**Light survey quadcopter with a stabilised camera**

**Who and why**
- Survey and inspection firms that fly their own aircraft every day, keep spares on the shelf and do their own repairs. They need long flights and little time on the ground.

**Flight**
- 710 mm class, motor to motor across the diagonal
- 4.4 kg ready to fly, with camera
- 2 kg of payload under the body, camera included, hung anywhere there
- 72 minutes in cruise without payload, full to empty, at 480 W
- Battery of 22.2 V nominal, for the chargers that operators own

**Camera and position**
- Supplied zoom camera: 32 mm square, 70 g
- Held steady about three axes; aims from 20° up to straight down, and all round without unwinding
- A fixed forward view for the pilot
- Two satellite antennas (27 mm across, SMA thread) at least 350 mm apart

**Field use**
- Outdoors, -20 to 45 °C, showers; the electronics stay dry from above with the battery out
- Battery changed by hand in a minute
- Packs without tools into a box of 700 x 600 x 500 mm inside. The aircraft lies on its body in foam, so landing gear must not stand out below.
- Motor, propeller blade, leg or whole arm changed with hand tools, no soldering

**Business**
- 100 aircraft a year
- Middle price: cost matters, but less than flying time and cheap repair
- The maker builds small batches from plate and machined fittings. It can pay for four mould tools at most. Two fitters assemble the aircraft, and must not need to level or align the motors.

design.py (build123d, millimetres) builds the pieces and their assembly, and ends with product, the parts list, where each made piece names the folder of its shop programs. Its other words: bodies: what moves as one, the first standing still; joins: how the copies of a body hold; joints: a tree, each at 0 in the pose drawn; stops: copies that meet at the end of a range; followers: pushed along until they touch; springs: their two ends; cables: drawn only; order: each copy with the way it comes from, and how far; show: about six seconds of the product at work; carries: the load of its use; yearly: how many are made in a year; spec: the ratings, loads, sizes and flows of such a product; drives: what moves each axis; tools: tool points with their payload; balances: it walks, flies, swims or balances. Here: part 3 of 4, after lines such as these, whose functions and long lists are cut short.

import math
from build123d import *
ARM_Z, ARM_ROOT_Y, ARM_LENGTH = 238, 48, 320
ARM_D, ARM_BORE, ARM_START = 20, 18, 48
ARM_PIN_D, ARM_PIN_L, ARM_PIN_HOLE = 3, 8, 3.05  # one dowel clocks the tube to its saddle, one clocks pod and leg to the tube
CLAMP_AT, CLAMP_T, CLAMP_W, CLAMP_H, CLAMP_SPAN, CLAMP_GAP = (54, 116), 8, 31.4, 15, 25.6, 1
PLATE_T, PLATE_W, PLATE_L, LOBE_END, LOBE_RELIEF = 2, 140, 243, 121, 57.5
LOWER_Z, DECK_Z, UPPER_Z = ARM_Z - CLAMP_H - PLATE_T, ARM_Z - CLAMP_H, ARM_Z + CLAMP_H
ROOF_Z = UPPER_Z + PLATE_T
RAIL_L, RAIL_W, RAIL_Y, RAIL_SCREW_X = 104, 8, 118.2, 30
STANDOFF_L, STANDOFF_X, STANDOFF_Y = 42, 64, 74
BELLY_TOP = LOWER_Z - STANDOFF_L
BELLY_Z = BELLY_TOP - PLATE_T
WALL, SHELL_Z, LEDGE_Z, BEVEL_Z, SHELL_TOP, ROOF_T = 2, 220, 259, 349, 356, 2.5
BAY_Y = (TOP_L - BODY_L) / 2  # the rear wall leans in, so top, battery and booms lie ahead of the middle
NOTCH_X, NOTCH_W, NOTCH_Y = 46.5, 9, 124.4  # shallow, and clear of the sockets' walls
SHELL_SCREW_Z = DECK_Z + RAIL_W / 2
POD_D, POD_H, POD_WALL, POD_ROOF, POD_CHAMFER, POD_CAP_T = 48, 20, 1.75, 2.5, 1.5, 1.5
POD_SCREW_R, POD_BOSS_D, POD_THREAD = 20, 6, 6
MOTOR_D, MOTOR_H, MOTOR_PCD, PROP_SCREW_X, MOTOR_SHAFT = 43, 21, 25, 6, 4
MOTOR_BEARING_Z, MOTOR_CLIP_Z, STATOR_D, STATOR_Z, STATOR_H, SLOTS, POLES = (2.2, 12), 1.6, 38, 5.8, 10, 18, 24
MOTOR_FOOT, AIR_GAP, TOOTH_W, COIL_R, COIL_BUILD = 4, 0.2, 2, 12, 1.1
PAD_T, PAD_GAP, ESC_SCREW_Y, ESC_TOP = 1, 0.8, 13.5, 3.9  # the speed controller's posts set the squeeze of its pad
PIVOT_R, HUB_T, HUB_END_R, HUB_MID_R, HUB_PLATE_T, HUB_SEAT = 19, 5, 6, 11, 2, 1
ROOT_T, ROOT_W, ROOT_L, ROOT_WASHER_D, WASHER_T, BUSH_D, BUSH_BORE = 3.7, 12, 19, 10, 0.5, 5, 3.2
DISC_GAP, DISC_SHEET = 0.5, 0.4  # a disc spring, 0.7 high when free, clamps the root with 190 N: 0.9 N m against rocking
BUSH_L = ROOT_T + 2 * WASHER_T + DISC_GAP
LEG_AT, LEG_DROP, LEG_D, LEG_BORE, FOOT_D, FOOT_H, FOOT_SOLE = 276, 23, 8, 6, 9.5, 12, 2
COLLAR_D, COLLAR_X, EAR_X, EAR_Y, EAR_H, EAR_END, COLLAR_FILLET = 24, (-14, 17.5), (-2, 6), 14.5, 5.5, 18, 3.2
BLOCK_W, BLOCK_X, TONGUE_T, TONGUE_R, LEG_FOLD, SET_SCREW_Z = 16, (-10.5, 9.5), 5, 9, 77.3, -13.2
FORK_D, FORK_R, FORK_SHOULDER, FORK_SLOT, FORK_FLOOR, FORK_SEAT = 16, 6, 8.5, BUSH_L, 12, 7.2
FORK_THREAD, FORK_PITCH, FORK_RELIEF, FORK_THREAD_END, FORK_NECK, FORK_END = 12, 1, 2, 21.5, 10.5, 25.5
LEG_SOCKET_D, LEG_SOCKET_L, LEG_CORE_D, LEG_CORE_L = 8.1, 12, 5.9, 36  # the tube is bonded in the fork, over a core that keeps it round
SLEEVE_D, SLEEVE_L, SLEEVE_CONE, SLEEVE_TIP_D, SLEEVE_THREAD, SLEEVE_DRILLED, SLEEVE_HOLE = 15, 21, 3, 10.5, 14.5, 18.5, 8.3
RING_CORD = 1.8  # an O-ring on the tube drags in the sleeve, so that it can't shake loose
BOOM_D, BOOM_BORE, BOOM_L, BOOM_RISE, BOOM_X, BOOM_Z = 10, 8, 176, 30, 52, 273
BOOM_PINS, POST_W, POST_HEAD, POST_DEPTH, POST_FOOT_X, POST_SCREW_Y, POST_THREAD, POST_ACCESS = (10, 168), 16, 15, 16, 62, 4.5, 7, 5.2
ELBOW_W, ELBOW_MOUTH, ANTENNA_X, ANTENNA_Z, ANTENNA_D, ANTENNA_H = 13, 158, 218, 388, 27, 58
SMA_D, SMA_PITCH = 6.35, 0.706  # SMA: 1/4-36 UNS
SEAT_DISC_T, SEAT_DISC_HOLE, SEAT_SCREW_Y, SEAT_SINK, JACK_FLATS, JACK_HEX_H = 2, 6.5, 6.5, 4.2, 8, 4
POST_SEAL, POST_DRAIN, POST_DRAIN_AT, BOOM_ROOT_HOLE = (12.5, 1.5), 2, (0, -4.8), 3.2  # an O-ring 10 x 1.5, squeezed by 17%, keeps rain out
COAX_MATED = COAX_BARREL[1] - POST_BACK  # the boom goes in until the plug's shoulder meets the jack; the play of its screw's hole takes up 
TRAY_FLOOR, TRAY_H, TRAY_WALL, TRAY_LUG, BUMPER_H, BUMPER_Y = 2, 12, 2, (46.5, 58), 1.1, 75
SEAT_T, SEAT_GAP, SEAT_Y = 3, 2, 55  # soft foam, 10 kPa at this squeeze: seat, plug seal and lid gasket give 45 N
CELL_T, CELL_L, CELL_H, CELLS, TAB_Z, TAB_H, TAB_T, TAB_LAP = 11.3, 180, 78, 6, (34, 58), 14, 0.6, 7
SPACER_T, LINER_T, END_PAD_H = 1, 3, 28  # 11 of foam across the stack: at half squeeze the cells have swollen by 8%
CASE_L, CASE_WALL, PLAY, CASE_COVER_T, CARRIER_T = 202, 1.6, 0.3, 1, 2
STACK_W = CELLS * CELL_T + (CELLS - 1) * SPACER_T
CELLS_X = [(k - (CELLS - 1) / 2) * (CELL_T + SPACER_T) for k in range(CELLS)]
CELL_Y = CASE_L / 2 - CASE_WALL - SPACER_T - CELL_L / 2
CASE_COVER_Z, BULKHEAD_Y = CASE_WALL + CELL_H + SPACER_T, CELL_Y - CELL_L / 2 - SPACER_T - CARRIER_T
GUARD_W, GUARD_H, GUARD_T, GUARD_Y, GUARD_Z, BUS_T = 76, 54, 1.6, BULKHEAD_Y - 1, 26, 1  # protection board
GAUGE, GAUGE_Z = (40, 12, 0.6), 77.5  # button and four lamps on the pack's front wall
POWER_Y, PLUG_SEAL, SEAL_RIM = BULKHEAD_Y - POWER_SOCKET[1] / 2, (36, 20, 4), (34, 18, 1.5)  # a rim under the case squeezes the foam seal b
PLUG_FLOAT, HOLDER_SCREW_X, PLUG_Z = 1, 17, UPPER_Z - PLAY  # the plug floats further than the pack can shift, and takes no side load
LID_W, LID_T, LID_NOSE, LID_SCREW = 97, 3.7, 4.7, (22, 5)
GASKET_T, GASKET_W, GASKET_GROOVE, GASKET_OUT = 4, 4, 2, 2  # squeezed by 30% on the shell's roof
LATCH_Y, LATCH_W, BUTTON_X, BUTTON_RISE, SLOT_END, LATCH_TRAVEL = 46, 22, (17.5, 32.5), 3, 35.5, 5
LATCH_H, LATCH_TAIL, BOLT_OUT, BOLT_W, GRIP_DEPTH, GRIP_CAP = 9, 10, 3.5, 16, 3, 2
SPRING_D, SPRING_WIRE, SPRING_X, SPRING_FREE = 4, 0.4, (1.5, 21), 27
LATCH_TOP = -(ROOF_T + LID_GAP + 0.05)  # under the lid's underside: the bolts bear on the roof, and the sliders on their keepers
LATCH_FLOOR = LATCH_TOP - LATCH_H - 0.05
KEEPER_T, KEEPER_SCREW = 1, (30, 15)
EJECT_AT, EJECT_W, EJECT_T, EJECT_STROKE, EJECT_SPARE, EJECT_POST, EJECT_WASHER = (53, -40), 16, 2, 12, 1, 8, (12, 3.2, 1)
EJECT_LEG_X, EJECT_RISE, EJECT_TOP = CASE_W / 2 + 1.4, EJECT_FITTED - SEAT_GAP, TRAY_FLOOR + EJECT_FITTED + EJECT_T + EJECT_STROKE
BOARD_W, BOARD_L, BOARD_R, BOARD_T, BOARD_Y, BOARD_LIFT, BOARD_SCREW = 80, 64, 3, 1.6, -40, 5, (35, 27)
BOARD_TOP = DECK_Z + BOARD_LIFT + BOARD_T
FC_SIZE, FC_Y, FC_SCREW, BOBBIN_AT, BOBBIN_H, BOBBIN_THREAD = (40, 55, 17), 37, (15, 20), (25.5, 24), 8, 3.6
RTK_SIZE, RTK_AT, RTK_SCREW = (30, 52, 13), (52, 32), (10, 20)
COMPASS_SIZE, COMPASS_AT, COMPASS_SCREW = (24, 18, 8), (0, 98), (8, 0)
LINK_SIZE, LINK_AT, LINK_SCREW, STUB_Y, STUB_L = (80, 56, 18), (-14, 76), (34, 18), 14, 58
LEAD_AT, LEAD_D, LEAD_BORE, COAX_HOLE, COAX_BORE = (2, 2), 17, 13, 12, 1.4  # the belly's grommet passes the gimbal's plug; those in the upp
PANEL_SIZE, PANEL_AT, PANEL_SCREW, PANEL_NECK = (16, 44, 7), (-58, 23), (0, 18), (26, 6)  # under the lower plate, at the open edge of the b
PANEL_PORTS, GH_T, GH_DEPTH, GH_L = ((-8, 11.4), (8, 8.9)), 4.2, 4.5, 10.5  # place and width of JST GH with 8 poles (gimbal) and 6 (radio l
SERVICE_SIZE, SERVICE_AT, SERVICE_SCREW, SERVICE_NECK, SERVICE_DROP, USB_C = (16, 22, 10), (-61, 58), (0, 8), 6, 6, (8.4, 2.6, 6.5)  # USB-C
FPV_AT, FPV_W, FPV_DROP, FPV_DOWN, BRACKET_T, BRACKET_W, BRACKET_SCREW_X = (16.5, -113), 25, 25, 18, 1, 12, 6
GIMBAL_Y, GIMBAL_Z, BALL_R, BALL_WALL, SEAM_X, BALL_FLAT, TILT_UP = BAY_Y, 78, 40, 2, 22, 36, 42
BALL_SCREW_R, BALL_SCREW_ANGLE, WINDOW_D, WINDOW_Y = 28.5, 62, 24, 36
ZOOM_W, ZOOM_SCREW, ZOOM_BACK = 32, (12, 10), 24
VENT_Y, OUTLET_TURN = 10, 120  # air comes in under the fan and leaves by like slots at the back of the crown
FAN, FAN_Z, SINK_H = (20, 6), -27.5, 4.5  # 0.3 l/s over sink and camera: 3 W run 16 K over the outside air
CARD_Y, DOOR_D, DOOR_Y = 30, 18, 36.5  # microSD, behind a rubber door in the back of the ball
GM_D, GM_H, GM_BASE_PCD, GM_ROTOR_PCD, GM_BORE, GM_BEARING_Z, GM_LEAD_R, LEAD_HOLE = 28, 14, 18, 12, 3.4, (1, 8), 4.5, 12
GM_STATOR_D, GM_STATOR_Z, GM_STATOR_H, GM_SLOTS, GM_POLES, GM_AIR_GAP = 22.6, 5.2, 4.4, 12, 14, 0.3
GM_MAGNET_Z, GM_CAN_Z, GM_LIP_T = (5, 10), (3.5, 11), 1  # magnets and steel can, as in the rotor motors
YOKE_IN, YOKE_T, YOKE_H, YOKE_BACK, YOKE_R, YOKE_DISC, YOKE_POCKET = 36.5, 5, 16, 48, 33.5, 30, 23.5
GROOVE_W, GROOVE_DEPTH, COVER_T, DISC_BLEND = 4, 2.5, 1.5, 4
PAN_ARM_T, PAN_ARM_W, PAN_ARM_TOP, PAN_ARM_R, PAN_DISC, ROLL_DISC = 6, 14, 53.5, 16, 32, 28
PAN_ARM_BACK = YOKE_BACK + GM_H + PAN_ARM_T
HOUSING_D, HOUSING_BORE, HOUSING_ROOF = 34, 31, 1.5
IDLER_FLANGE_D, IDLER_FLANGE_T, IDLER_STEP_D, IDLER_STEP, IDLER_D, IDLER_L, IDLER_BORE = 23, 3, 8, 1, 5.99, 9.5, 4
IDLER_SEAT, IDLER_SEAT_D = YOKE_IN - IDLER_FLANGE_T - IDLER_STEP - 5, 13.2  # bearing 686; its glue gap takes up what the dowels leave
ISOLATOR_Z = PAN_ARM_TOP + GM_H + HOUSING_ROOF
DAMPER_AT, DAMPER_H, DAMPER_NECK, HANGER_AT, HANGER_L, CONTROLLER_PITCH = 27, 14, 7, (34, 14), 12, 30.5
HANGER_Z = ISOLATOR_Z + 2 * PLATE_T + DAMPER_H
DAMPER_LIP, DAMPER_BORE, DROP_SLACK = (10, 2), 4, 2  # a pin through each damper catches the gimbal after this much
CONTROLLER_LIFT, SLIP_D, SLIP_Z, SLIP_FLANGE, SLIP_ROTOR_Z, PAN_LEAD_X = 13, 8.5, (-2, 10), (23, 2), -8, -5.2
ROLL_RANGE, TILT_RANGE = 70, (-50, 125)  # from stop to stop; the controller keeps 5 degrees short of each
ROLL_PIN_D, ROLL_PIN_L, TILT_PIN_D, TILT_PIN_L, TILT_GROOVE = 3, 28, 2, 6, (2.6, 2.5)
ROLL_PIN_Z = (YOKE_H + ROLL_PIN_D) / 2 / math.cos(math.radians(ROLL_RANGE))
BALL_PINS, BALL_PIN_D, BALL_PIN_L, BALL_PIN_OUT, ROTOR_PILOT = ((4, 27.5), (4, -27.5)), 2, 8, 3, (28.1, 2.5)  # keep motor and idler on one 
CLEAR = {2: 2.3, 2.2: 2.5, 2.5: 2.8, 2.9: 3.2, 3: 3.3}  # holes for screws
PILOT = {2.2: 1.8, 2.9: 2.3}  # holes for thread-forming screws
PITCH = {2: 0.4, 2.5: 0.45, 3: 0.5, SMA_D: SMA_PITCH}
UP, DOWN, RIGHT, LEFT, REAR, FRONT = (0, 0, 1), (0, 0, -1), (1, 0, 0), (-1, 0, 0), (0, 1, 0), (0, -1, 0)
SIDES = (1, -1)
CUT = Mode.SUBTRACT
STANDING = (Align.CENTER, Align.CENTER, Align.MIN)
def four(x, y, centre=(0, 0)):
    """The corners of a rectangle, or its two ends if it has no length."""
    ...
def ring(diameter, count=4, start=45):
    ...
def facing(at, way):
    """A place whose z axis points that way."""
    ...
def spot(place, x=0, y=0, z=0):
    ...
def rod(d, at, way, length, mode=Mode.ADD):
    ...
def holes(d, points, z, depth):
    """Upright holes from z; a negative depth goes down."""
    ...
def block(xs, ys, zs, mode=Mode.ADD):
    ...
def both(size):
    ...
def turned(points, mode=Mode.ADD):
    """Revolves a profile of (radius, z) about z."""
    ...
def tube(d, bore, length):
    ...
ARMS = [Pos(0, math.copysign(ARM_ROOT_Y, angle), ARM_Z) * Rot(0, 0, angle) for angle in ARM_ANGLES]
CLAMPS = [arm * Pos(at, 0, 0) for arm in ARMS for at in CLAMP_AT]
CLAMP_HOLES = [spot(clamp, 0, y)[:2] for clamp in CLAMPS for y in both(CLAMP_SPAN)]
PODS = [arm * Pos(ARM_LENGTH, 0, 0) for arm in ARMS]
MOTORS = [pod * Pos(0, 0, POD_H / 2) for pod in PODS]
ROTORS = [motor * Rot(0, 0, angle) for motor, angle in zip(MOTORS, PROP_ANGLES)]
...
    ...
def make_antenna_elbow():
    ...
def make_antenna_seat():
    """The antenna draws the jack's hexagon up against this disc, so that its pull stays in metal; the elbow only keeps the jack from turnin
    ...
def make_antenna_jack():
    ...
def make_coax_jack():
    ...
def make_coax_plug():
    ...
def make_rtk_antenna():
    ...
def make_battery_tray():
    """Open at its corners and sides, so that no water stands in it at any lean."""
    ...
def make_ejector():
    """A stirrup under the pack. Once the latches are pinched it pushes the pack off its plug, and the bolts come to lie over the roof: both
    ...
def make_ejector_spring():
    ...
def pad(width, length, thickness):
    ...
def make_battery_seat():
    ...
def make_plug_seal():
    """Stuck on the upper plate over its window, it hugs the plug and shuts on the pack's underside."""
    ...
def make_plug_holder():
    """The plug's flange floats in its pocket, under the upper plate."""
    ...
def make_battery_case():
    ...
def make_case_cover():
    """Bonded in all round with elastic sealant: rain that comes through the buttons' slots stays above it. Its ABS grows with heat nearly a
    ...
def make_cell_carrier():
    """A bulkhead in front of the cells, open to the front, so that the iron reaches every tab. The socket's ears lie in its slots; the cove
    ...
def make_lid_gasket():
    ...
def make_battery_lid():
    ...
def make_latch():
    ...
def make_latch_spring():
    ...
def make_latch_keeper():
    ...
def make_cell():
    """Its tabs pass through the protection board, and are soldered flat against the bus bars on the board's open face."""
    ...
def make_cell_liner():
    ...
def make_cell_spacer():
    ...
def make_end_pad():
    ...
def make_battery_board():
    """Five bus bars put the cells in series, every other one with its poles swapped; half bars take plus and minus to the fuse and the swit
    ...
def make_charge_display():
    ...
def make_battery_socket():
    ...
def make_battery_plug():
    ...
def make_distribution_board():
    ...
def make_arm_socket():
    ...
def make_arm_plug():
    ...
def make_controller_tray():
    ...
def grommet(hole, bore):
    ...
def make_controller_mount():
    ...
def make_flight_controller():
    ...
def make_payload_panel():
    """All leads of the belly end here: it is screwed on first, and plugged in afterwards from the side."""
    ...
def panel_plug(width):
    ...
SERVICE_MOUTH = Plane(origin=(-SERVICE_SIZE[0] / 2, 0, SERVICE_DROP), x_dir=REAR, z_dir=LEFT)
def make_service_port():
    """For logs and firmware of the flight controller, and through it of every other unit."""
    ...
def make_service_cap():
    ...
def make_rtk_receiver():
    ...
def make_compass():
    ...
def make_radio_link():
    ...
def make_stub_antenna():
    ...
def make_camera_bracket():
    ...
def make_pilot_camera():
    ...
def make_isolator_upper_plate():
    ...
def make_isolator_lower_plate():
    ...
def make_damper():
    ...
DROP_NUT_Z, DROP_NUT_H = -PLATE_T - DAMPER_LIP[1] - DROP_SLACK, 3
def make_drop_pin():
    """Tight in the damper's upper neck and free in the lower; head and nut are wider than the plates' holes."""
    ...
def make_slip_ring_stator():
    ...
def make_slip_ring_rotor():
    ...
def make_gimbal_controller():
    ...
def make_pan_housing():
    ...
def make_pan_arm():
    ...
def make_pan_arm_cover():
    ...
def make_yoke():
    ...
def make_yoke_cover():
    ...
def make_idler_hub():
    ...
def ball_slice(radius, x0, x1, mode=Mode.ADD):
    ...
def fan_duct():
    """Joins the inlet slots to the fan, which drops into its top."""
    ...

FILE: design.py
def make_ball_band():
    duct = fan_duct()
    with BuildPart() as part:
        inner = BALL_R - BALL_WALL
        ball_slice(BALL_R, -SEAM_X, SEAM_X)
        block(both(2 * SEAM_X), (-BALL_R, 1.5 - WINDOW_Y), both(2 * BALL_R), CUT)
        block(both(2 * SEAM_X), (DOOR_Y, BALL_R), both(2 * BALL_R), CUT)
        with BuildPart(mode=CUT):
            ball_slice(inner, -SEAM_X, SEAM_X)
            add(duct, mode=CUT)
            block(both(2 * SEAM_X), (DOOR_Y - BALL_WALL, BALL_R), both(2 * BALL_R), CUT)
            block(both(2 * SEAM_X), (-BALL_R, 1.5 + BALL_WALL - WINDOW_Y), both(2 * BALL_R), CUT)
            block((-ZOOM_W / 2 - 2, -ZOOM_W / 2), both(2 * BALL_R), both(2 * BALL_R), CUT)  # web that carries the camera
            for side in SIDES:
                for y, z in (*BALL_SCREWS, *BALL_PINS):
                    with BuildSketch(Plane.YZ.offset(side * SEAM_X)):
                        SlotCenterPoint((y * 1.2, z * 1.2), (y, z), 5.5)
                    extrude(amount=-side * 7, mode=CUT)
        for side in SIDES:
            for y, z in BALL_SCREWS:
                rod(PILOT[2.2], (side * SEAM_X, y, z), (-side, 0, 0), 7, CUT)
            for y, z in BALL_PINS:
                rod(BALL_PIN_D, (side * SEAM_X, y, z), (-side, 0, 0), BALL_PIN_L - BALL_PIN_OUT, CUT)
        rod(WINDOW_D + 4, (0, 1.5 - WINDOW_Y, 0), FRONT, 2.8)  # bezel
        rod(WINDOW_D + PLAY, (0, -WINDOW_Y, 0), FRONT, 2, CUT)
        rod(WINDOW_D - 3, (0, -WINDOW_Y, 0), REAR, 5, CUT)
        rod(10, (-ZOOM_W / 2, 0, 0), LEFT, 2, CUT)
        for y, z in four(*ZOOM_SCREW):
            rod(CLEAR[2], (-ZOOM_W / 2, y, z), LEFT, 2, CUT)
        rod(DOOR_D, (0, DOOR_Y, 0), FRONT, BALL_WALL, CUT)
        for turn in (0, OUTLET_TURN):
            with BuildSketch(Plane(Rot(turn, 0, 0) * Pos(0, 0, -BALL_R))):
                with Locations((0, VENT_Y)), GridLocations(5, 0, 4, 1):
                    SlotOverall(12, 2.5, rotation=90)  # vents
            extrude(amount=8, mode=CUT)
    return part.part


def cheek(boss_d, floor):
    """A side of the ball, with a cup that reaches in to x = floor."""
    with BuildPart() as part:
        ball_slice(BALL_R, SEAM_X, BALL_FLAT)
        with BuildPart(mode=CUT):
            ball_slice(BALL_R - BALL_WALL, SEAM_X, BALL_FLAT - BALL_WALL)
            for y, z in (*BALL_SCREWS, *BALL_PINS):
                rod(7.5, (SEAM_X, y, z), RIGHT, 10, CUT)
        for y, z in BALL_PINS:
            rod(BALL_PIN_D + 0.05, (SEAM_X, y, z), RIGHT, BALL_PIN_OUT + 0.5, CUT)
        rod(boss_d, (floor, 0, 0), RIGHT, BALL_FLAT - 1 - floor)
        for y, z in BALL_SCREWS:
            rod(CLEAR[2.2], (SEAM_X, y, z), RIGHT, 2, CUT)
            rod(4.6, (SEAM_X + 1.5, y, z), RIGHT, 12, CUT)
    return part.part


def make_drive_cheek():
    with BuildPart() as part:
        seat = YOKE_IN - GM_H
        add(cheek(GM_D + 4.5, seat - 2.5))
        rod(ROTOR_PILOT[0], (seat, 0, 0), RIGHT, GM_H, CUT)
        rod(GM_D + 1.5, (seat + ROTOR_PILOT[1], 0, 0), RIGHT, GM_H, CUT)
        rod(5, (seat, 0, 0), LEFT, 2.5, CUT)
        for y, z in ring(GM_ROTOR_PCD):
            rod(CLEAR[2], (seat, y, z), LEFT, 2.5, CUT)
    return part.part


def make_idler_cheek():
    with BuildPart() as part:
        add(cheek(IDLER_FLANGE_D + 5, IDLER_SEAT + 1))
        rod(18, (IDLER_SEAT - 1.5, 0, 0), RIGHT, 5)
        rod(IDLER_FLANGE_D + 1.5, (IDLER_SEAT + 5, 0, 0), RIGHT, 5, CUT)
        rod(IDLER_SEAT_D, (IDLER_SEAT, 0, 0), RIGHT, 5, CUT)
        rod(11, (IDLER_SEAT, 0, 0), LEFT, 2, CUT)
        # the ends of this groove meet the hub's pin
        width, depth = TILT_GROOVE
        play = math.degrees((width - TILT_PIN_D) / GM_BASE_PCD)
        with BuildSketch(Plane.YZ.offset(IDLER_SEAT + 5)):
            with BuildLine(mode=Mode.PRIVATE):
                track = CenterArc((0, 0), GM_BASE_PCD / 2, TILT_RANGE[0] + play, TILT_RANGE[1] - TILT_RANGE[0] - 2 * play)
            SlotArc(track, width)
        extrude(amount=-depth, mode=CUT)
    return part.part


def make_zoom_camera():
    with BuildPart() as part:
        block(both(ZOOM_W), (-19, ZOOM_BACK), both(ZOOM_W))
        chamfer(part.edges().filter_by(Axis.X), 2)
        rod(22, (0, -19, 0), FRONT, 9.5)
        rod(17, (0, -28.5, 0), REAR, 1, CUT)
        block(both(14), (ZOOM_BACK, CARD_Y), both(3))
        block(both(11.2), (CARD_Y - 15, CARD_Y), both(1), CUT)  # microSD slot
        for y, z in four(*ZOOM_SCREW):
            rod(2, (-ZOOM_W / 2, y, z), RIGHT, 4, CUT)
    return part.part


def make_camera_heat_sink():
    with BuildPart() as part:
        block(both(FAN[0]), both(FAN[0]), (0, SINK_H))
        with GridLocations(2.75, 0, 7, 1):
            block(both(1.95), both(FAN[0]), (1, SINK_H), CUT)
    return part.part


def make_camera_fan():
    with BuildPart() as part:
        size, height = FAN
        add(pad(size, size, height))
        holes(size - 1.4, [(0, 0)], 0, height)
        rod(10, (0, 0, 0), UP, height - 0.5)
        with PolarLocations(0, 3):
            block((4, size / 2 - 0.3), both(1), (0, 0.8))  # struts
        with PolarLocations(6.7, 5), Locations(Pos(0, 0, height / 2 + 0.3) * Rot(40, 0, 0)):
            Box(4.2, 5, 0.5)  # blades
    return part.part


def make_card_door():
    with BuildPart() as part:
        add(grommet(DOOR_D, DOOR_D - 4))
        rod(DOOR_D - 2, (0, 0, BALL_WALL), UP, 1.5)
    return part.part


def make_window():
    with BuildPart() as part:
        Cylinder(WINDOW_D / 2, 1, align=STANDING)
    return part.part


def make_gimbal_motor_base():
    with BuildPart() as part:
        low, high = GM_BEARING_Z[0] + 2.5, GM_BEARING_Z[1]
        turned([(4, 0), (GM_D / 2, 0), (GM_D / 2, 3), (5, 3), (5, high + 2.5), (4, high + 2.5), (4, high), (3.6, high), (3.6, low), (4, low)])
        holes(2, ring(GM_BASE_PCD), 0, 3)
    return part.part


def make_gimbal_motor_rotor():
    with BuildPart() as part:
        r, race, spigot, cap = GM_D / 2, GM_BEARING_Z[1] + 2.5, GM_D / 2 - GM_LIP_T, GM_CAN_Z[1]
        turned([(GM_BORE / 2, 0.4), (3, 0.4), (3, GM_BEARING_Z[0]), (2.5, GM_BEARING_Z[0]), (2.5, race), (3, race), (3, cap),
                (spigot - 1, cap), (spigot - 1, GM_MAGNET_Z[1]), (spigot, GM_MAGNET_Z[1]), (spigot, cap), (r, cap), (r, GM_H - 0.5), (r - 0.5, GM_H), (GM_BORE / 2, GM_H)])
        holes(2, ring(GM_ROTOR_PCD), GM_H, -3)
    return part.part


def make_gimbal_motor_magnets():
    """One lip of the can covers the winding; the other sits on the rotor's spigot."""
    with BuildPart() as part:
        r, (low, high) = GM_D / 2, GM_CAN_Z
        turned([(r - GM_LIP_T, low), (r, low), (r, high), (r - GM_LIP_T, high)])
        add(magnet_ring(GM_STATOR_D + 2 * GM_AIR_GAP, GM_D, GM_MAGNET_Z[0], GM_MAGNET_Z[1] - GM_MAGNET_Z[0], GM_POLES))
    return part.part


def make_gimbal_encoder():
    with BuildPart() as part:
        add(tube(25, 10, 0.6))
        holes(3, ring(GM_BASE_PCD), 0, 0.6)
    return part.part


# ---------------------------------------------------------------- Standard parts
def screw(kind, d, length):
    head, height = {("button", 2.5): (4.7, 1.4), ("button", 3): (5.7, 1.65), ("cap", 3): (5.5, 3), ("pan", 2): (4, 1.6), ("tapping", 2.2): (4.2, 1.8), ("tapping", 2.9): (5.5, 2.4)}[kind, d]
    shoulder, crown = {"button": (0.2, 0.45), "cap": (0.9, 0.9)}.get(kind, (0.5, 0.62))
    point = 0.8 * d if kind == "tapping" else 0.12 * d
    with BuildPart() as part:
        turned([(0, -length), (0.1 * d if kind == "tapping" else d / 2 - point, -length), (d / 2, point - length), (d / 2, 0), (head / 2, 0), (head / 2, shoulder * height), (crown * head / 2, height), (0, height)])
        with BuildSketch(Plane.XY.offset(height)):
            RegularPolygon(0.35 * d, 6)
        extrude(amount=-0.55 * height, mode=CUT)
    return part.part


def sunk_screw(d, length, head):
    with BuildPart() as part:
        turned([(0, -length), (0.1 * d, -length), (d / 2, 0.8 * d - length), (d / 2, (d - head) / 2), (head / 2, 0), (0, 0)])
        with BuildSketch():
            RegularPolygon(0.35 * d, 6)
        extrude(amount=-1, mode=CUT)
    return part.part


def dowel(d, length):
    with BuildPart() as part:
        Cylinder(d / 2, length, align=STANDING)
        chamfer(part.edges().filter_by(GeomType.CIRCLE), d / 10)
    return part.part


def set_screw(d, length):
    with BuildPart() as part:
        turned([(0, -length), (d / 3, -length), (d / 2, d / 6 - length), (d / 2, 0), (0, 0)])
        with BuildSketch():
            RegularPolygon(d / 4, 6, major_radius=False)
        extrude(amount=-2, mode=CUT)
    return part.part


def hexagon(flats, bore, height):
    with BuildPart() as part:
        with BuildSketch():
            RegularPolygon(flats / 2, 6, major_radius=False)
            Circle(bore / 2, mode=CUT)
        extrude(amount=height)
    return part.part


def lock_nut(d):
    flats, height, collar, total = {2.5: (5, 2, 4.4, 2.75), 3: (5.5, 2.4, 4.8, 4)}[d]
    with BuildPart() as part:
        add(hexagon(flats, d, height))
        add(tube(collar, d, total))
    return part.part


if __name__ == "__main__":
    m3x5, m3x6, m3x8, m3x12, m3x14, m3x25 = (screw("button", 3, length) for length in (5, 6, 8, 12, 14, 25))
    cap3x8, cap3x10 = (screw("cap", 3, length) for length in (8, 10))
    m25x6, m25x14, m25x16 = (screw("button", 2.5, length) for length in (6, 14, 16))
    m2x5, m2x6, m2x8 = (screw("pan", 2, length) for length in (5, 6, 8))
    tapping22, tapping29 = screw("tapping", 2.2, 6.5), screw("tapping", 2.9, 9.5)
    nut25, nut3 = lock_nut(2.5), lock_nut(3)
    saddle, cap, rail, arm_tube, tube_plug = make_clamp_saddle(), make_clamp_cap(), make_end_rail(), make_arm_tube(), make_tube_plug()
    pod, pod_cap, lens, thermal_pad, speed_controller = make_motor_pod(), make_pod_cap(), make_lamp_lens(), make_thermal_pad(), make_speed_controller()

    motor_base, motor_stator, motor_winding, magnets, bell, shaft, circlip = make_motor_base(), make_motor_stator(), make_motor_winding(), make_motor_magnets(), make_motor_bell(), make_motor_shaft(), make_circlip()
    motor_outer, motor_inner, thin_outer, thin_inner = tube(9, 5.6, 4), tube(5.6, 4, 4), tube(8, 6.2, 2.5), tube(6.2, 5, 2.5)
    hub, hub_plate, bush, blade_washer, blade_ccw, blade_cw = make_propeller_hub(), make_hub_plate(), make_pivot_bush(), tube(ROOT_WASHER_D, BUSH_D + 0.1, WASHER_T), make_blade_ccw(), make_blade_cw()
    bracket, collar_cap, fork, sleeve, leg_tube, foot = make_leg_bracket(), make_leg_collar_cap(), make_leg_fork(), make_lock_sleeve(), make_leg_tube(), make_foot()
    post, boom_tube, elbow, jack, antenna = make_boom_post(), make_boom_tube(), make_antenna_elbow(), make_antenna_jack(), make_rtk_antenna()
    cell, liner, latch, spring, keeper = make_cell(), make_cell_liner(), make_latch(), make_latch_spring(), make_latch_keeper()
    standoff, hanger, spacer, bobbin, shell_washer, damper = hexagon(5, 3, STANDOFF_L), hexagon(5, 3, HANGER_L), tube(6, 3.2, BOARD_LIFT), make_controller_mount(), tube(7, 3.2, 0.5), make_damper()
    gm_base, gm_rotor, encoder, yoke_cover = make_gimbal_motor_base(), make_gimbal_motor_rotor(), make_gimbal_encoder(), make_yoke_cover()
    gm_stator, gm_winding, gm_magnets = stator(10, GM_STATOR_D, GM_STATOR_Z, GM_STATOR_H, GM_SLOTS, TOOTH_W), winding(7.2, 10.2, GM_STATOR_Z, GM_STATOR_H, GM_SLOTS, TOOTH_W, 0.9), make_gimbal_motor_magnets()
    spring_washer, roll_washer, sleeve_ring = make_spring_washer(), tube(5, 2.2, 0.3), o_ring(LEG_D, RING_CORD)
    coax_jack, coax_plug, ferrule, coax_grommet, boom_seal = make_coax_jack(), make_coax_plug(), make_boom_ferrule(), grommet(COAX_HOLE, COAX_BORE), o_ring(BOOM_D, POST_SEAL[1])
    antenna_seat, sunk22, ejector_spring, ejector_washer = make_antenna_seat(), sunk_screw(2.2, 6.5, 3.8), make_ejector_spring(), tube(*EJECT_WASHER)
    arm_pin, ball_pin, set3x6, sunk29, leg_core = dowel(ARM_PIN_D, ARM_PIN_L), dowel(BALL_PIN_D, BALL_PIN_L), set_screw(3, 6), sunk_screw(2.9, 9.5, 5.5), make_leg_core()
    motor_plug, plug_collar, arm_socket, arm_plug = make_motor_plug(), make_plug_collar(), make_arm_socket(), make_arm_plug()
    cell_spacer, end_pad, drop_pin, drop_nut = make_cell_spacer(), make_end_pad(), make_drop_pin(), tube(DAMPER_LIP[0], 2, DROP_NUT_H)
    along_x, flipped = Rot(0, 90, 0), Rot(180, 0, 0)
    assembly = Compound(children=[
        Pos(0, 0, LOWER_Z) * make_lower_plate(),  # Lower plate-1
        Pos(0, 0, UPPER_Z) * make_upper_plate(),  # Upper plate-1
        *[place * flipped * saddle for place in CLAMPS],  # Clamp saddle
        *[place * cap for place in CLAMPS],  # Clamp cap
        *[facing((x, y, LOWER_Z), DOWN) * m3x8 for x, y in CLAMP_HOLES],  # Saddle screw, thread lock
        *[Pos(x, y, ROOF_Z) * m3x25 for x, y in CLAMP_HOLES],  # Clamp screw, thread lock
        *[Rot(0, 0, turn) * Pos(0, RAIL_Y, DECK_Z) * rail for turn in (0, 180)],  # End rail
        *[facing((x, y, LOWER_Z), DOWN) * m3x8 for x, y in four(RAIL_SCREW_X, RAIL_Y - 0.5)],  # Rail screw, thread lock
        Pos(0, 0, SHELL_Z) * make_shell(),  # Shell-1
        *[facing((x, j * NOTCH_Y, SHELL_SCREW_Z), (0, j, 0)) * shell_washer for x, j in four(NOTCH_X, 1)],  # Shell washer
        *[facing((x, j * (NOTCH_Y + 0.5), SHELL_SCREW_Z), (0, j, 0)) * cap3x8 for x, j in four(NOTCH_X, 1)],  # Shell screw
        *[Pos(x, y, BELLY_TOP) * standoff for x, y in four(STANDOFF_X, STANDOFF_Y)],  # Belly standoff
        *[facing((x, y, z), way) * m3x8 for z, way in ((DECK_Z, UP), (BELLY_Z, DOWN)) for x, y in four(STANDOFF_X, STANDOFF_Y)],  # Standoff screw, thread lock
        Pos(0, 0, BELLY_Z) * make_belly_plate(),  # Belly plate-1
        Pos(*LEAD_AT, BELLY_Z) * grommet(LEAD_D, LEAD_BORE),  # Belly grommet-1

        *[arm * Pos(ARM_START, 0, 0) * along_x * arm_tube for arm in ARMS],  # Arm tube
        *[arm * Pos(ARM_START, 0, 0) * along_x * tube_plug for arm in ARMS],  # Tube plug
        *[arm * Pos(x, 0, -CLAMP_H) * arm_pin for x in (CLAMP_AT[0], LEG_AT) for arm in ARMS],  # Arm dowel
        *[place * pod for place in PODS],  # Motor pod
        *[place * Pos(0, 0, -POD_H / 2) * lens for place in PODS],  # Lamp lens
        *[place * Pos(0, 0, -POD_H / 2 - POD_CAP_T) * pod_cap for place in PODS],  # Pod cap
        *[place * Pos(x, y, -POD_H / 2 - POD_CAP_T) * flipped * m25x6 for place in PODS for x, y in ring(2 * POD_SCREW_R)],  # Pod cap screw, thread lock
        *[place * Pos(0, 0, -POD_H / 2) * thermal_pad for place in PODS],  # Thermal pad
        *[place * Pos(0, 0, -POD_H / 2) * speed_controller for place in PODS],  # Speed controller
        *[place * Pos(x, y, -POD_H / 2 - POD_CAP_T) * flipped * m2x5 for place in PODS for x, y in four(0, ESC_SCREW_Y)],  # Speed controller screw, thread lock
        *[place * motor_plug for place in MOTORS],  # Motor plug
        *[place * plug_collar for place in MOTORS],  # Plug collar
        *[place * Pos(x, y, -POD_ROOF) * flipped * m3x6 for place in MOTORS for x, y in ring(MOTOR_PCD)],  # Motor screw, thread lock
        *[place * motor_base for place in MOTORS],  # Motor base
        *[place * motor_stator for place in MOTORS],  # Motor stator
        *[place * motor_winding for place in MOTORS],  # Motor winding
        *[place * Pos(0, 0, z) * motor_outer for place in MOTORS for z in MOTOR_BEARING_Z],  # Motor bearing outer ring
        *[place * Pos(0, 0, z) * motor_inner for place in ROTORS for z in MOTOR_BEARING_Z],  # Motor bearing inner ring
        *[place * bell for place in ROTORS],  # Motor bell
        *[place * magnets for place in ROTORS],  # Motor magnets
        *[place * shaft for place in ROTORS],  # Motor shaft
        *[place * Pos(0, 0, MOTOR_CLIP_Z) * circlip for place in ROTORS],  # Motor circlip

        *[place * hub for place in HUBS],  # Propeller hub
        *[place * Pos(x, 0, HUB_T - HUB_SEAT) * cap3x8 for place in HUBS for x in both(2 * PROP_SCREW_X)],  # Hub screw, thread lock
        *[place * bush for place in PIVOTS],  # Pivot bush
        *[place * Pos(0, 0, z) * blade_washer for z in (0, WASHER_T + ROOT_T) for place in PIVOTS],  # Blade washer
        *[place * Pos(0, 0, BUSH_L - DISC_GAP) * spring_washer for place in PIVOTS],  # Blade spring washer
        *[place * blade_ccw for place in BLADES[:4]],  # Propeller blade CCW
        *[place * blade_cw for place in BLADES[4:]],  # Propeller blade CW
        *[place * Pos(0, 0, HUB_T + BUSH_L) * hub_plate for place in HUBS],  # Hub plate
        *[place * Pos(0, 0, BUSH_L + HUB_PLATE_T) * m3x12 for place in PIVOTS],  # Blade screw, thread lock

        *[place * bracket for place in BRACKETS],  # Leg bracket
        *[place * flipped * collar_cap for place in BRACKETS],  # Leg collar cap
        *[place * facing((0, side * (6 + ARM_PIN_D / 2), SET_SCREW_Z), (0, side, 0)) * set3x6 for place in BRACKETS for side in SIDES],  # Dowel screw, thread lock
        *[place * Pos(sum(EAR_X) / 2, y, EAR_H - 0.5) * cap3x10 for place in BRACKETS for y in both(2 * EAR_Y)],  # Collar screw, thread lock
        *[place * fork for place in LEGS],  # Leg fork
        *[place * facing((0, -BUSH_L / 2, 0), REAR) * bush for place in LEGS],  # Pivot bush
        *[place * facing((0, FORK_SEAT, 0), REAR) * m3x14 for place in LEGS],  # Leg screw, thread lock
        *[place * Pos(0, 0, -TONGUE_R) * sleeve for place in LEGS],  # Lock sleeve
        *[place * Pos(0, 0, -(FORK_END + TONGUE_R + SLEEVE_DRILLED) / 2) * sleeve_ring for place in LEGS],  # Sleeve friction ring
        *[place * Pos(0, 0, -LEG_TOP - LEG_L) * leg_tube for place in LEGS],  # Leg tube
        *[place * Pos(0, 0, -LEG_TOP - LEG_CORE_L) * leg_core for place in LEGS],  # Leg core
        *[place * Pos(0, 0, LEG_DROP - ARM_Z) * foot for place in LEGS],  # Foot

        *[side * POST * post for side in BOOM_SIDES],  # Boom post
        *[facing((x, y, UPPER_Z), DOWN) * m3x8 for x, y in POST_HOLES],  # Post screw, thread lock
        *[place * boom_tube for place in BOOMS],  # Boom tube
        *[place * ferrule for place in BOOMS],  # Boom ferrule
        *[place * Pos(BOOM_PINS[0], 0, BOOM_D / 2) * m25x14 for place in BOOMS],  # Boom screw, thread lock
        *[side * ANTENNA * elbow for side in BOOM_SIDES],  # Antenna elbow
        *[facing(Vector(spot(place, BOOM_PINS[1])) + (0, -ELBOW_W / 2, 0), FRONT) * m25x16 for place in BOOMS],  # Elbow screw
        *[facing(Vector(spot(place, BOOM_PINS[1])) + (0, ELBOW_W / 2, 0), REAR) * nut25 for place in BOOMS],  # Elbow nut
        *[side * ANTENNA * jack for side in BOOM_SIDES],  # Antenna jack
        *[side * ANTENNA * Pos(0, 0, -SEAT_DISC_T) * antenna_seat for side in BOOM_SIDES],  # Antenna seat
        *[side * ANTENNA * Pos(x, y, -0.2) * sunk22 for side in BOOM_SIDES for x, y in four(0, SEAT_SCREW_Y)],  # Antenna seat screw
        *[side * ANTENNA * antenna for side in BOOM_SIDES],  # RTK antenna
        *[place * coax_jack for place in COAX_JACKS],  # Coax jack
        *[Pos(x, y, UPPER_Z) * coax_grommet for x, y in COAX_HOLES],  # Coax grommet
        *[place * Pos(COAX_MATED, 0, 0) * along_x * coax_plug for place in BOOMS],  # Coax plug
        *[place * Pos(POST_DEPTH - 0.6 * POST_SEAL[1], 0, 0) * along_x * boom_seal for place in BOOMS],  # Boom seal

        TRAY * make_battery_tray(),  # Battery tray-1
        *[facing((x, y, UPPER_Z), DOWN) * tapping29 for x, y in four(*TRAY_LUG, (0, BAY_Y))],  # Tray screw
        BATTERY * Pos(0, SEAT_Y, -SEAT_GAP) * make_battery_seat(),  # Battery seat-1
        TRAY * Pos(0, POWER_Y, 0) * make_plug_seal(),  # Plug seal-1
        BATTERY * Pos(0, EJECT_AT[1], 0) * make_ejector(),  # Ejector-1
        *[place * Pos(0, 0, TRAY_FLOOR) * ejector_spring for place in EJECT_POSTS],  # Ejector spring
        *[place * Pos(0, 0, EJECT_TOP) * ejector_washer for place in EJECT_POSTS],  # Ejector washer
        *[place * Pos(0, 0, EJECT_TOP + EJECT_WASHER[2]) * tapping29 for place in EJECT_POSTS],  # Ejector screw
        Pos(0, BAY_Y + POWER_Y, PLUG_Z) * make_battery_plug(),  # Battery plug-1
        Pos(0, BAY_Y + POWER_Y, DECK_Z) * make_plug_holder(),  # Plug holder-1
        *[facing((x, y, LOWER_Z), DOWN) * tapping29 for x, y in HOLDER_HOLES],  # Holder screw
        BATTERY * make_battery_case(),  # Battery case-1
        BATTERY * Pos(0, POWER_Y, CASE_WALL) * make_battery_socket(),  # Battery socket-1
        *[BATTERY * Pos(x, CELL_Y, CASE_WALL) * cell for x in CELLS_X],  # Battery cell
        *[BATTERY * Pos(side * STACK_W / 2, CELL_Y, CASE_WALL + CELL_H / 2) * Rot(0, side * 90, 0) * liner for side in SIDES],  # Cell liner
        *[BATTERY * Pos(x + CELL_T / 2, CELL_Y, CASE_WALL + CELL_H / 2) * along_x * cell_spacer for x in CELLS_X[:-1]],  # Cell spacer
        BATTERY * Pos(0, CELL_Y, CASE_WALL + CELL_H) * cell_spacer,  # Cell spacer-6
        *[BATTERY * Pos(0, CELL_Y + side * CELL_L / 2, CASE_WALL + 3 + END_PAD_H / 2) * Rot(-side * 90, 0, 0) * end_pad for side in SIDES],  # End pad
        BATTERY * make_cell_carrier(),  # Cell carrier-1
        BATTERY * Pos(0, 0, CASE_COVER_Z) * make_case_cover(),  # Case cover-1
        BATTERY * Pos(0, GUARD_Y, GUARD_Z) * make_battery_board(),  # Battery protection board-1
        BATTERY * Pos(0, -CASE_L / 2, GAUGE_Z) * make_charge_display(),  # Charge display-1
        LID * make_battery_lid(),  # Battery lid-1
        LID * Pos(0, 0, GASKET_GROOVE - GASKET_T) * make_lid_gasket(),  # Lid gasket-1
        *[LID * facing((x, j * (CASE_L / 2 - 0.2), -LID_SCREW[1]), (0, j, 0)) * sunk29 for x, j in four(LID_SCREW[0], 1)],  # Lid screw
        *[place * latch for place in LATCHES],  # Latch
        *[place * Pos(SPRING_X[0], 0, LATCH_TOP - LATCH_H / 2) * along_x * spring for place in LATCHES],  # Latch spring
        *[LID * Pos(0, y, LATCH_FLOOR - KEEPER_T) * keeper for y in both(2 * LATCH_Y)],  # Latch keeper
        *[LID * facing((x, y, LATCH_FLOOR - KEEPER_T), DOWN) * tapping22 for row in both(2 * LATCH_Y) for x, y in four(*KEEPER_SCREW, (0, row))],  # Keeper screw

        Pos(0, BOARD_Y, DECK_Z + BOARD_LIFT) * make_distribution_board(),  # Distribution board-1
        *[place * arm_socket for place in OUTLETS],  # Arm socket
        *[place * arm_plug for place in OUTLETS],  # Arm plug
        *[Pos(x, y, DECK_Z) * spacer for x, y in four(*BOARD_SCREW, (0, BOARD_Y))],  # Board spacer
        *[Pos(x, y, BOARD_TOP) * m3x14 for x, y in four(*BOARD_SCREW, (0, BOARD_Y))],  # Board screw
        *[facing((x, y, LOWER_Z), DOWN) * nut3 for x, y in four(*BOARD_SCREW, (0, BOARD_Y))],  # Board nut
        *[Pos(x, y, DECK_Z) * bobbin for x, y in four(*BOBBIN_AT, (0, FC_Y))],  # Controller mount
        *[facing((x, y, z), way) * m3x5 for z, way in ((LOWER_Z, DOWN), (DECK_Z + BOBBIN_H + PLATE_T, UP)) for x, y in four(*BOBBIN_AT, (0, FC_Y))],  # Mount screw, thread lock
        Pos(0, FC_Y, DECK_Z + BOBBIN_H) * make_controller_tray(),  # Controller tray-1
        FC * make_flight_controller(),  # Flight controller-1
        *[facing((x, y, DECK_Z + BOBBIN_H), DOWN) * m25x6 for x, y in four(*FC_SCREW, (0, FC_Y))],  # Flight controller screw
        Pos(*RTK_AT, DECK_Z) * make_rtk_receiver(),  # RTK receiver-1
        Pos(*COMPASS_AT, DECK_Z) * make_compass(),  # Compass-1
        *[facing((x, y, LOWER_Z), DOWN) * m25x6 for x, y in four(*RTK_SCREW, RTK_AT)],  # Module screw, thread lock
        *[facing((x, y, LOWER_Z), DOWN) * m25x6 for x, y in four(*COMPASS_SCREW, COMPASS_AT)],  # Compass screw
        PANEL * make_payload_panel(),  # Payload panel-1
        PANEL_PLUGS[0] * panel_plug(PANEL_PORTS[0][1]),  # Gimbal plug-1
        PANEL_PLUGS[1] * panel_plug(PANEL_PORTS[1][1]),  # Link plug-1
        SERVICE * make_service_port(),  # Service port-1
        SERVICE * SERVICE_MOUTH.location * make_service_cap(),  # Service port cap-1
        *[Pos(x, y, DECK_Z) * m25x6 for x, y in PORT_HOLES],  # Port screw
        Pos(*LINK_AT, BELLY_TOP) * make_radio_link(),  # Radio link-1
        *[facing((x, y, BELLY_Z), DOWN) * m25x6 for x, y in four(*LINK_SCREW, LINK_AT)],  # Link screw, thread lock
        facing((LINK_AT[0] - LINK_SIZE[0] / 2, LINK_AT[1] + STUB_Y, BELLY_TOP + LINK_SIZE[2] / 2), LEFT) * make_stub_antenna(),  # Stub antenna-1
        Pos(*FPV_AT, BELLY_Z) * make_camera_bracket(),  # Camera bracket-1
        *[Pos(x, y, BELLY_TOP) * m25x6 for x, y in four(BRACKET_SCREW_X, 0, FPV_AT)],  # Bracket screw
        *[facing((x, y, BELLY_Z - BRACKET_T), DOWN) * nut25 for x, y in four(BRACKET_SCREW_X, 0, FPV_AT)],  # Bracket nut
        FPV * make_pilot_camera(),  # Pilot camera-1
        *[FPV * facing((side * (FPV_W / 2 + BRACKET_T), 0, 0), (side, 0, 0)) * m2x5 for side in SIDES],  # Pilot camera screw, thread lock

        *[GIMBAL * Pos(x, y, HANGER_Z) * hanger for x, y in four(*HANGER_AT)],  # Isolator standoff
        *[Pos(x, y, BELLY_TOP) * cap3x8 for x, y in four(*HANGER_AT, (0, GIMBAL_Y))],  # Gimbal screw, thread lock
        *[GIMBAL * facing((x, y, HANGER_Z - PLATE_T), DOWN) * m3x6 for x, y in four(*HANGER_AT)],  # Isolator screw, thread lock
        GIMBAL * Pos(0, 0, HANGER_Z - PLATE_T) * make_isolator_upper_plate(),  # Isolator upper plate-1
        *[ISOLATOR * Pos(x, y, 0) * damper for x, y in four(DAMPER_AT, DAMPER_AT)],  # Damper
        *[ISOLATOR * Pos(x, y, 0) * drop_pin for x, y in four(DAMPER_AT, DAMPER_AT)],  # Anti-drop pin
        *[ISOLATOR * Pos(x, y, DROP_NUT_Z - DROP_NUT_H) * drop_nut for x, y in four(DAMPER_AT, DAMPER_AT)],  # Anti-drop nut, thread lock
        ISOLATOR * make_slip_ring_stator(),  # Slip ring stator-1
        ISOLATOR * make_slip_ring_rotor(),  # Slip ring rotor-1
        *[ISOLATOR * Pos(x, y, SLIP_FLANGE[1]) * m2x8 for x, y in ring(GM_BASE_PCD)],  # Pan stator screw, thread lock
        GIMBAL * Pos(0, 0, ISOLATOR_Z) * make_isolator_lower_plate(),  # Isolator lower plate-1
        ISOLATOR * make_gimbal_controller(),  # Gimbal controller-1
        *[GIMBAL * facing((x, y, ISOLATOR_Z), DOWN) * m2x6 for x, y in four(CONTROLLER_PITCH / 2, CONTROLLER_PITCH / 2)],  # Gimbal controller screw, thread lock
        GIMBAL * Pos(0, 0, ISOLATOR_Z - HOUSING_ROOF) * make_pan_housing(),  # Pan housing-1
        *[place * gm_base for place in GIMBAL_MOTORS],  # Gimbal motor base
        *[place * Pos(0, 0, 3) * encoder for place in GIMBAL_MOTORS],  # Gimbal encoder
        *[place * gm_stator for place in GIMBAL_MOTORS],  # Gimbal motor stator
        *[place * gm_winding for place in GIMBAL_MOTORS],  # Gimbal motor winding
        *[place * Pos(0, 0, z) * thin_outer for place in GIMBAL_MOTORS for z in GM_BEARING_Z],  # Gimbal bearing outer ring
        *[place * Pos(0, 0, z) * thin_inner for place in GIMBAL_ROTORS for z in GM_BEARING_Z],  # Gimbal bearing inner ring
        *[place * gm_rotor for place in GIMBAL_ROTORS],  # Gimbal motor rotor
        *[place * gm_magnets for place in GIMBAL_ROTORS],  # Gimbal motor magnets
        *[GIMBAL_MOTORS[1] * Pos(x, y, GROOVE_DEPTH - PAN_ARM_T) * flipped * m2x6 for x, y in ring(GM_BASE_PCD)],  # Stator screw, thread lock
        *[place * Pos(x, y, GROOVE_DEPTH - YOKE_T) * flipped * m2x5 for place in (GIMBAL_MOTORS[2], IDLER) for x, y in ring(GM_BASE_PCD)],  # Yoke screw, thread lock
        *[place * Pos(x, y, GM_H + grip) * m2x8 for place, grip in zip(GIMBAL_ROTORS, (PAN_ARM_T, YOKE_T + 0.3)) for x, y in ring(GM_ROTOR_PCD)],  # Rotor screw, thread lock
        *[GIMBAL_ROTORS[1] * Pos(x, y, GM_H + YOKE_T) * roll_washer for x, y in ring(GM_ROTOR_PCD)],  # Roll washer
        *[GIMBAL_ROTORS[2] * Pos(x, y, GM_H + 2.5) * m2x5 for x, y in ring(GM_ROTOR_PCD)],  # Tilt rotor screw, thread lock
        GIMBAL * make_pan_arm(),  # Pan arm-1
        GIMBAL * facing((0, PAN_ARM_BACK - GROOVE_DEPTH, ROLL_PIN_Z), FRONT) * dowel(ROLL_PIN_D, ROLL_PIN_L),  # Roll stop pin-1
        GIMBAL * make_pan_arm_cover(),  # Pan arm cover-1
        GIMBAL * make_yoke(),  # Yoke-1
        *[GIMBAL * Rot(0, turn, 0) * yoke_cover for turn in (0, 180)],  # Yoke cover
        IDLER * make_idler_hub(),  # Idler hub-1
        IDLER * Pos(0, GM_BASE_PCD / 2, 0) * dowel(TILT_PIN_D, TILT_PIN_L),  # Tilt stop pin-1
        IDLER * Pos(0, 0, IDLER_FLANGE_T + IDLER_STEP) * tube(8.2, 6, 5),  # Idler bearing inner ring-1
        IDLER * Pos(0, 0, IDLER_FLANGE_T + IDLER_STEP) * tube(13, 8.2, 5),  # Idler bearing outer ring-1
        BALL * make_ball_band(),  # Ball band-1
        *[BALL * facing((side * (SEAM_X + BALL_PIN_OUT), y, z), (-side, 0, 0)) * ball_pin for side in SIDES for y, z in BALL_PINS],  # Ball dowel
        BALL * make_drive_cheek(),  # Drive cheek-1
        BALL * Rot(0, 180, 0) * make_idler_cheek(),  # Idler cheek-1
        *[BALL * facing((side * (SEAM_X + 1.5), y, z), (side, 0, 0)) * tapping22 for side in SIDES for y, z in BALL_SCREWS],  # Cheek screw
        BALL * make_zoom_camera(),  # Zoom camera-1
        *[BALL * facing((-ZOOM_W / 2 - 2, y, z), LEFT) * m2x5 for y, z in four(*ZOOM_SCREW)],  # Zoom camera screw

        BALL * facing((0, -WINDOW_Y, 0), FRONT) * make_window(),  # Camera window-1
        BALL * Pos(0, VENT_Y, -ZOOM_W / 2) * flipped * make_camera_heat_sink(),  # Camera heat sink-1
        BALL * Pos(0, VENT_Y, FAN_Z) * make_camera_fan(),  # Camera fan-1
        BALL * facing((0, DOOR_Y - BALL_WALL, 0), REAR) * make_card_door(),  # Card door-1
    ])


# ---------------------------------------------------------------- The product
def copies(name, *numbers):
    return [f"{name}-{n}" for n in numbers]


def some(name, count, batch=1):
    """The batch-th run of so many copies."""
    return copies(name, *range((batch - 1) * count + 1, batch * count + 1))


def locked(name, count, batch=1):
    return some(name + LOCK, count, batch)


def made(material, finish, **more):
    return {"material": material, "finish": finish, **more}


def bought(name, finish, material, grams, **more):
    return {"bought": name, "finish": finish, "material": material, "grams": grams, **more}


def thread(d, start, way, length, male=False, pitch=None):
    return {"male": male, "d": d, "pitch": pitch or PITCH[d], "from": start, "to": tuple(Vector(start) + Vector(way) * length)}


def threads(d, points, z, length):
    return [thread(d, (x, y, z), UP, length) for x, y in points]


CARBON, ALLOY, HARD_ALLOY, SHEET, NYLON = "phenolic laminate", "aluminium 6061-T6", "aluminium 7075-T6", "aluminium 5052-H32", "PA12"
WEAVE, ANODISED, MATT, GLOSS, CAN_BLACK = "#26282b plastic", "#1c1e21 anodised", "#202124 plastic", "#121417 paint", "#1c1e21 paint"
MOTOR = "brushless outrunner motor 3810, 400 rpm/V, 22.2 V 600 W, sensorless"
BLADE_CONNECTOR = "blind-mate blade connector for flight packs, 120 A, with four signal pins and mounting ears, 20 N at most to part"
GIMBAL_MOTOR = "hollow-shaft gimbal motor 2204 with magnetic encoder and CAN driver, 12 V 5 W"
SLIP_RING = "capsule slip ring 8.5 mm with flange, 12 circuits 1 A, for CAN and video"
MADE = {
    "Lower plate": made(CARBON, WEAVE), "Upper plate": made(CARBON, WEAVE), "Belly plate": made(CARBON, WEAVE),
    "Clamp saddle": made(ALLOY, ANODISED), "Clamp cap": made(ALLOY, ANODISED), "End rail": made(ALLOY, ANODISED),
    "Shell": made("ASA", "#0a4fd0 plastic"),
    "Arm tube": made(CARBON, WEAVE), "Tube plug": made(NYLON, MATT),
    "Motor pod": made(ALLOY, ANODISED), "Pod cap": made(SHEET, ANODISED), "Lamp lens": made(NYLON, "#d8dcdc plastic"), "Plug collar": made(NYLON, MATT),
    "Propeller hub": made(ALLOY, ANODISED), "Hub plate": made(ALLOY, ANODISED), "Pivot bush": made("stainless steel 303", "stainless steel"),
    "Propeller blade CCW": made("PA6-GF30", "#45403d plastic"), "Propeller blade CW": made("PA6-GF30", "#45403d plastic"),
    "Leg bracket": made(ALLOY, ANODISED), "Leg collar cap": made(ALLOY, ANODISED), "Leg tube": made("carbon fibre", WEAVE), "Leg core": made(HARD_ALLOY, ANODISED),
    "Leg fork": made(HARD_ALLOY, ANODISED, threads=[thread(FORK_THREAD, (0, 0, -FORK_SHOULDER - FORK_RELIEF), DOWN, FORK_THREAD_END - FORK_SHOULDER - FORK_RELIEF, True, FORK_PITCH)]),
    "Lock sleeve": made(ALLOY, ANODISED, threads=[thread(FORK_THREAD, (0, 0, 0), DOWN, SLEEVE_THREAD, False, FORK_PITCH)]),
    "Boom post": made(ALLOY, ANODISED), "Boom tube": made(CARBON, WEAVE), "Boom ferrule": made(NYLON, MATT), "Antenna elbow": made(NYLON, MATT), "Antenna seat": made(SHEET, ANODISED),
    "Battery tray": made(NYLON, MATT), "Battery seat": made("foam", "black rubber"), "Battery case": made(NYLON, MATT), "Cell liner": made("foam", "black rubber"),
    "Battery lid": made(NYLON, "#3b3937 paint"), "Latch": made(NYLON, "#4a4846 plastic"), "Latch spring": made("stainless steel 304", "stainless steel"),
    "Latch keeper": made(SHEET, ANODISED), "Lid gasket": made("foam", "black rubber"), "Cell spacer": made("foam", "black rubber"), "End pad": made("foam", "black rubber"),
    "Cell carrier": made(NYLON, MATT), "Case cover": made("ABS V0", MATT), "Plug holder": made(NYLON, MATT), "Plug seal": made("foam", "black rubber"),
    "Ejector": made(SHEET, ANODISED), "Ejector spring": made("stainless steel 304", "stainless steel"),
    "Distribution board": made("FR4", "green plastic"), "Controller tray": made(CARBON, WEAVE), "Camera bracket": made(SHEET, ANODISED),
    "Isolator upper plate": made(CARBON, WEAVE), "Isolator lower plate": made(CARBON, WEAVE),
    "Pan housing": made(ALLOY, "#4b4e52 anodised"), "Pan arm": made(ALLOY, ANODISED), "Pan arm cover": made(NYLON, MATT),
    "Yoke": made(ALLOY, ANODISED), "Yoke cover": made(NYLON, MATT), "Idler hub": made(HARD_ALLOY, ANODISED),
    "Ball band": made(NYLON, GLOSS), "Drive cheek": made(NYLON, GLOSS), "Idler cheek": made(NYLON, GLOSS),
}
STANDARD = {
    "ISO7380 M3x5": ["Mount screw"], "ISO7380 M3x6": ["Motor screw", "Isolator screw"],
    "ISO7380 M3x8": ["Saddle screw", "Rail screw", "Standoff screw", "Post screw"], "ISO7380 M3x12": ["Blade screw"],
    "ISO7380 M3x14": ["Leg screw", "Board screw"], "ISO7380 M3x25": ["Clamp screw"],
    "ISO4762 M3x8": ["Shell screw", "Hub screw", "Gimbal screw"], "ISO4762 M3x10": ["Collar screw"],
    "ISO7380 M2.5x6": ["Pod cap screw", "Flight controller screw", "Module screw", "Compass screw", "Link screw", "Bracket screw", "Port screw"],
    "ISO7380 M2.5x14": ["Boom screw"], "ISO7380 M2.5x16": ["Elbow screw"],
    "ISO7045 M2x5": ["Pilot camera screw", "Yoke screw", "Tilt rotor screw", "Zoom camera screw", "Speed controller screw"],
    "ISO7045 M2x6": ["Gimbal controller screw", "Stator screw"], "ISO7045 M2x8": ["Rotor screw", "Pan stator screw"], "ISO4026 M3x6": ["Dowel screw"],
    "ISO2338 3x8": ["Arm dowel"], "ISO2338 3x28": ["Roll stop pin"], "ISO2338 2x6": ["Tilt stop pin"], "ISO2338 2x8": ["Ball dowel"],
    "TAPPING 2.2x6.5": ["Keeper screw", "Cheek screw"], "TAPPING 2.9x9.5": ["Tray screw", "Holder screw", "Ejector screw"],
    "ISO10511 M2.5": ["Elbow nut", "Bracket nut"], "ISO10511 M3": ["Board nut"], "NYLON M3": ["Shell washer"],
    "ISO7089 M2": ["Roll washer"], "ORING 8x1.8": ["Sleeve friction ring"], "ORING 10x1.5": ["Boom seal"],
    "BEARING 686": ["Idler bearing inner ring", "Idler bearing outer ring"],
}
# Machine screws are set with medium thread lock. Those at ASA, ABS or PC, which it would crack, have a nylon patch instead; those with lock nuts are dry.
LOCK = ", thread lock"
DRY_SCREWS = ("Shell screw", "Flight controller screw", "Compass screw", "Port screw", "Zoom camera screw", "Board screw", "Bracket screw", "Elbow screw")
BLACK_FASTENERS = ("Shell washer", "Hub screw", "Cheek screw", "Bracket screw", "Pilot camera screw", "Pod cap screw", "Speed controller screw", "Dowel screw")
BRIGHT_FASTENERS = ("Leg screw", "Elbow screw", "Gimbal screw")
UNITS = {
    "Motor base": bought(MOTOR, ANODISED, ALLOY, 15, threads=threads(3, ring(MOTOR_PCD), 0, MOTOR_FOOT)),
    "Motor stator": bought(MOTOR, "#55585c paint", "electrical steel M270-35A", 39.5),
    "Motor winding": bought(MOTOR, "copper", "copper", 22),
    "Motor bell": bought(MOTOR, ANODISED, ALLOY, 8, threads=threads(3, four(PROP_SCREW_X, 0), MOTOR_H - 4, 4)),
    "Motor magnets": bought(MOTOR, CAN_BLACK, "steel C45", 22),
    "Motor shaft": bought(MOTOR, "steel", "stainless steel 420", 2.3),
    "Motor circlip": bought(MOTOR, "steel", "stainless steel 420", 0.1),
    "Motor bearing outer ring": bought(MOTOR, "steel", "stainless steel 420", 0.7),
    "Motor bearing inner ring": bought(MOTOR, "steel", "stainless steel 420", 0.3),
    "Gimbal motor base": bought(GIMBAL_MOTOR, ANODISED, ALLOY, 5, threads=threads(2, ring(GM_BASE_PCD), 0, 3)),
    "Gimbal encoder": bought(GIMBAL_MOTOR, "green plastic", "FR4", 0.6),
    "Gimbal motor stator": bought(GIMBAL_MOTOR, "#55585c paint", "electrical steel M270-35A", 6),
    "Gimbal motor winding": bought(GIMBAL_MOTOR, "copper", "copper", 3.8),
    "Gimbal motor rotor": bought(GIMBAL_MOTOR, ANODISED, ALLOY, 6.2, threads=threads(2, ring(GM_ROTOR_PCD), GM_H - 3, 3)),
    "Gimbal motor magnets": bought(GIMBAL_MOTOR, CAN_BLACK, "steel C45", 8),
    "Gimbal bearing outer ring": bought(GIMBAL_MOTOR, "steel", "stainless steel 420", 0.3),
    "Gimbal bearing inner ring": bought(GIMBAL_MOTOR, "steel", "stainless steel 420", 0.2),
    "Speed controller": bought("brushless speed controller 6S 40 A with MR30 motor socket and navigation lamp, lacquered", "#17361f plastic", "FR4", 12, threads=threads(2, four(0, ESC_SCREW_Y), 0, ESC_TOP)),
    "Motor plug": bought("MR30 plug 30 A", "yellow plastic", "PA6", 1.2),
    "Arm socket": bought("XT30PW board socket 30 A", "yellow plastic", "PA6", 1.3),
    "Arm plug": bought("XT30U plug 30 A", "yellow plastic", "PA6", 1),
    "Thermal pad": bought("thermal pad, one face adhesive, 22 x 22 x 1", "grey rubber", "silicone", 1.2),
    "Blade washer": bought("PTFE washer 5 x 10 x 0.5", "black plastic", "PTFE", 0.1),
    "Blade spring washer": bought("disc spring DIN 2093 B10, 10 x 5.2 x 0.4, free height 0.7", "stainless steel", "stainless spring steel 301", 0.2),
    "Foot": bought("rubber end cap for 8 mm tube", "black rubber", "rubber EPDM", 0.5),
    "Antenna jack": bought("SMA bulkhead jack with 1.37 coaxial lead", "brass", "brass C360", 3, threads=[thread(SMA_D, (0, 0, -SEAT_DISC_T), UP, SEAT_DISC_T + 7, True)]),
    "Antenna seat screw": bought("countersunk thread-forming screw ISO 7050 2.2 x 6.5", "stainless steel", "stainless steel 304", 0.15, threads=[thread(2.2, (0, 0, -0.8), DOWN, 5.7, True, -0.8)]),
    "Coax jack": bought("MMCX right-angle panel jack with 1.37 coaxial lead", "brass", "brass C360", 2),
    "Coax grommet": bought("slit sealing grommet, bore 1.4, for a hole of 12 in 2 mm plate", "black rubber", "rubber EPDM", 0.9),
    "Coax plug": bought("MMCX plug for 1.37 coaxial lead", "brass", "brass C360", 0.5),
    "RTK antenna": bought("helical multiband GNSS antenna 27 x 58, SMA", "#22272b plastic", "PC", 19, threads=threads(SMA_D, [(0, 0)], 0, 8)),
    "Battery cell": bought("high-nickel lithium polymer pouch cell 3.7 V 27 Ah, 5 C", "aluminium", "aluminium 3003-H14", 315),
    "Battery protection board": bought("6S flight pack board 120 A with tab slots, bus bars, fuse, soft start, balancer, thermistor and gauge on CAN", "green plastic", "FR4", 45),
    "Charge display": bought("membrane panel with a button and four lamps, self-adhesive", "#3a3d40 plastic", "PET", 0.5),
    "Battery socket": bought("socket of a " + BLADE_CONNECTOR, "black plastic", "PA6", 10),
    "Battery plug": bought("plug of a " + BLADE_CONNECTOR, "black plastic", "PA6", 12),
    "Ejector washer": bought("wide washer 3.2 x 12 x 1", "stainless steel", "stainless steel 304", 0.8),
    "Lid screw": bought("countersunk thread-forming screw ISO 7050 2.9 x 9.5", "stainless steel", "stainless steel 304", 0.4, threads=[thread(2.9, (0, 0, -1.3), DOWN, 8.2, True, -1.1)]),
    "Belly standoff": bought("brass hexagon standoff M3 x 42", "brass", "brass C360", 6, threads=[thread(3, (0, 0, 0), UP, 9), thread(3, (0, 0, STANDOFF_L), DOWN, 9)]),
    "Isolator standoff": bought("aluminium hexagon standoff M3 x 12", ANODISED, ALLOY, 0.4, threads=threads(3, [(0, 0)], 0, HANGER_L)),
    "Payload panel": bought("panel unit with two JST GH sockets, 8 and 6 poles, and flying leads", "black plastic", "ABS", 5, threads=threads(2.5, four(*PANEL_SCREW), 0, 5)),
    "Gimbal plug": bought("JST GH plug, 8 poles, with sleeve", "white plastic", "PA6", 0.4),
    "Link plug": bought("JST GH plug, 6 poles, with sleeve", "white plastic", "PA6", 0.3),
    "Service port": bought("USB-C panel socket with lead", "black plastic", "ABS", 4, threads=threads(2.5, four(*SERVICE_SCREW), 0, 5)),
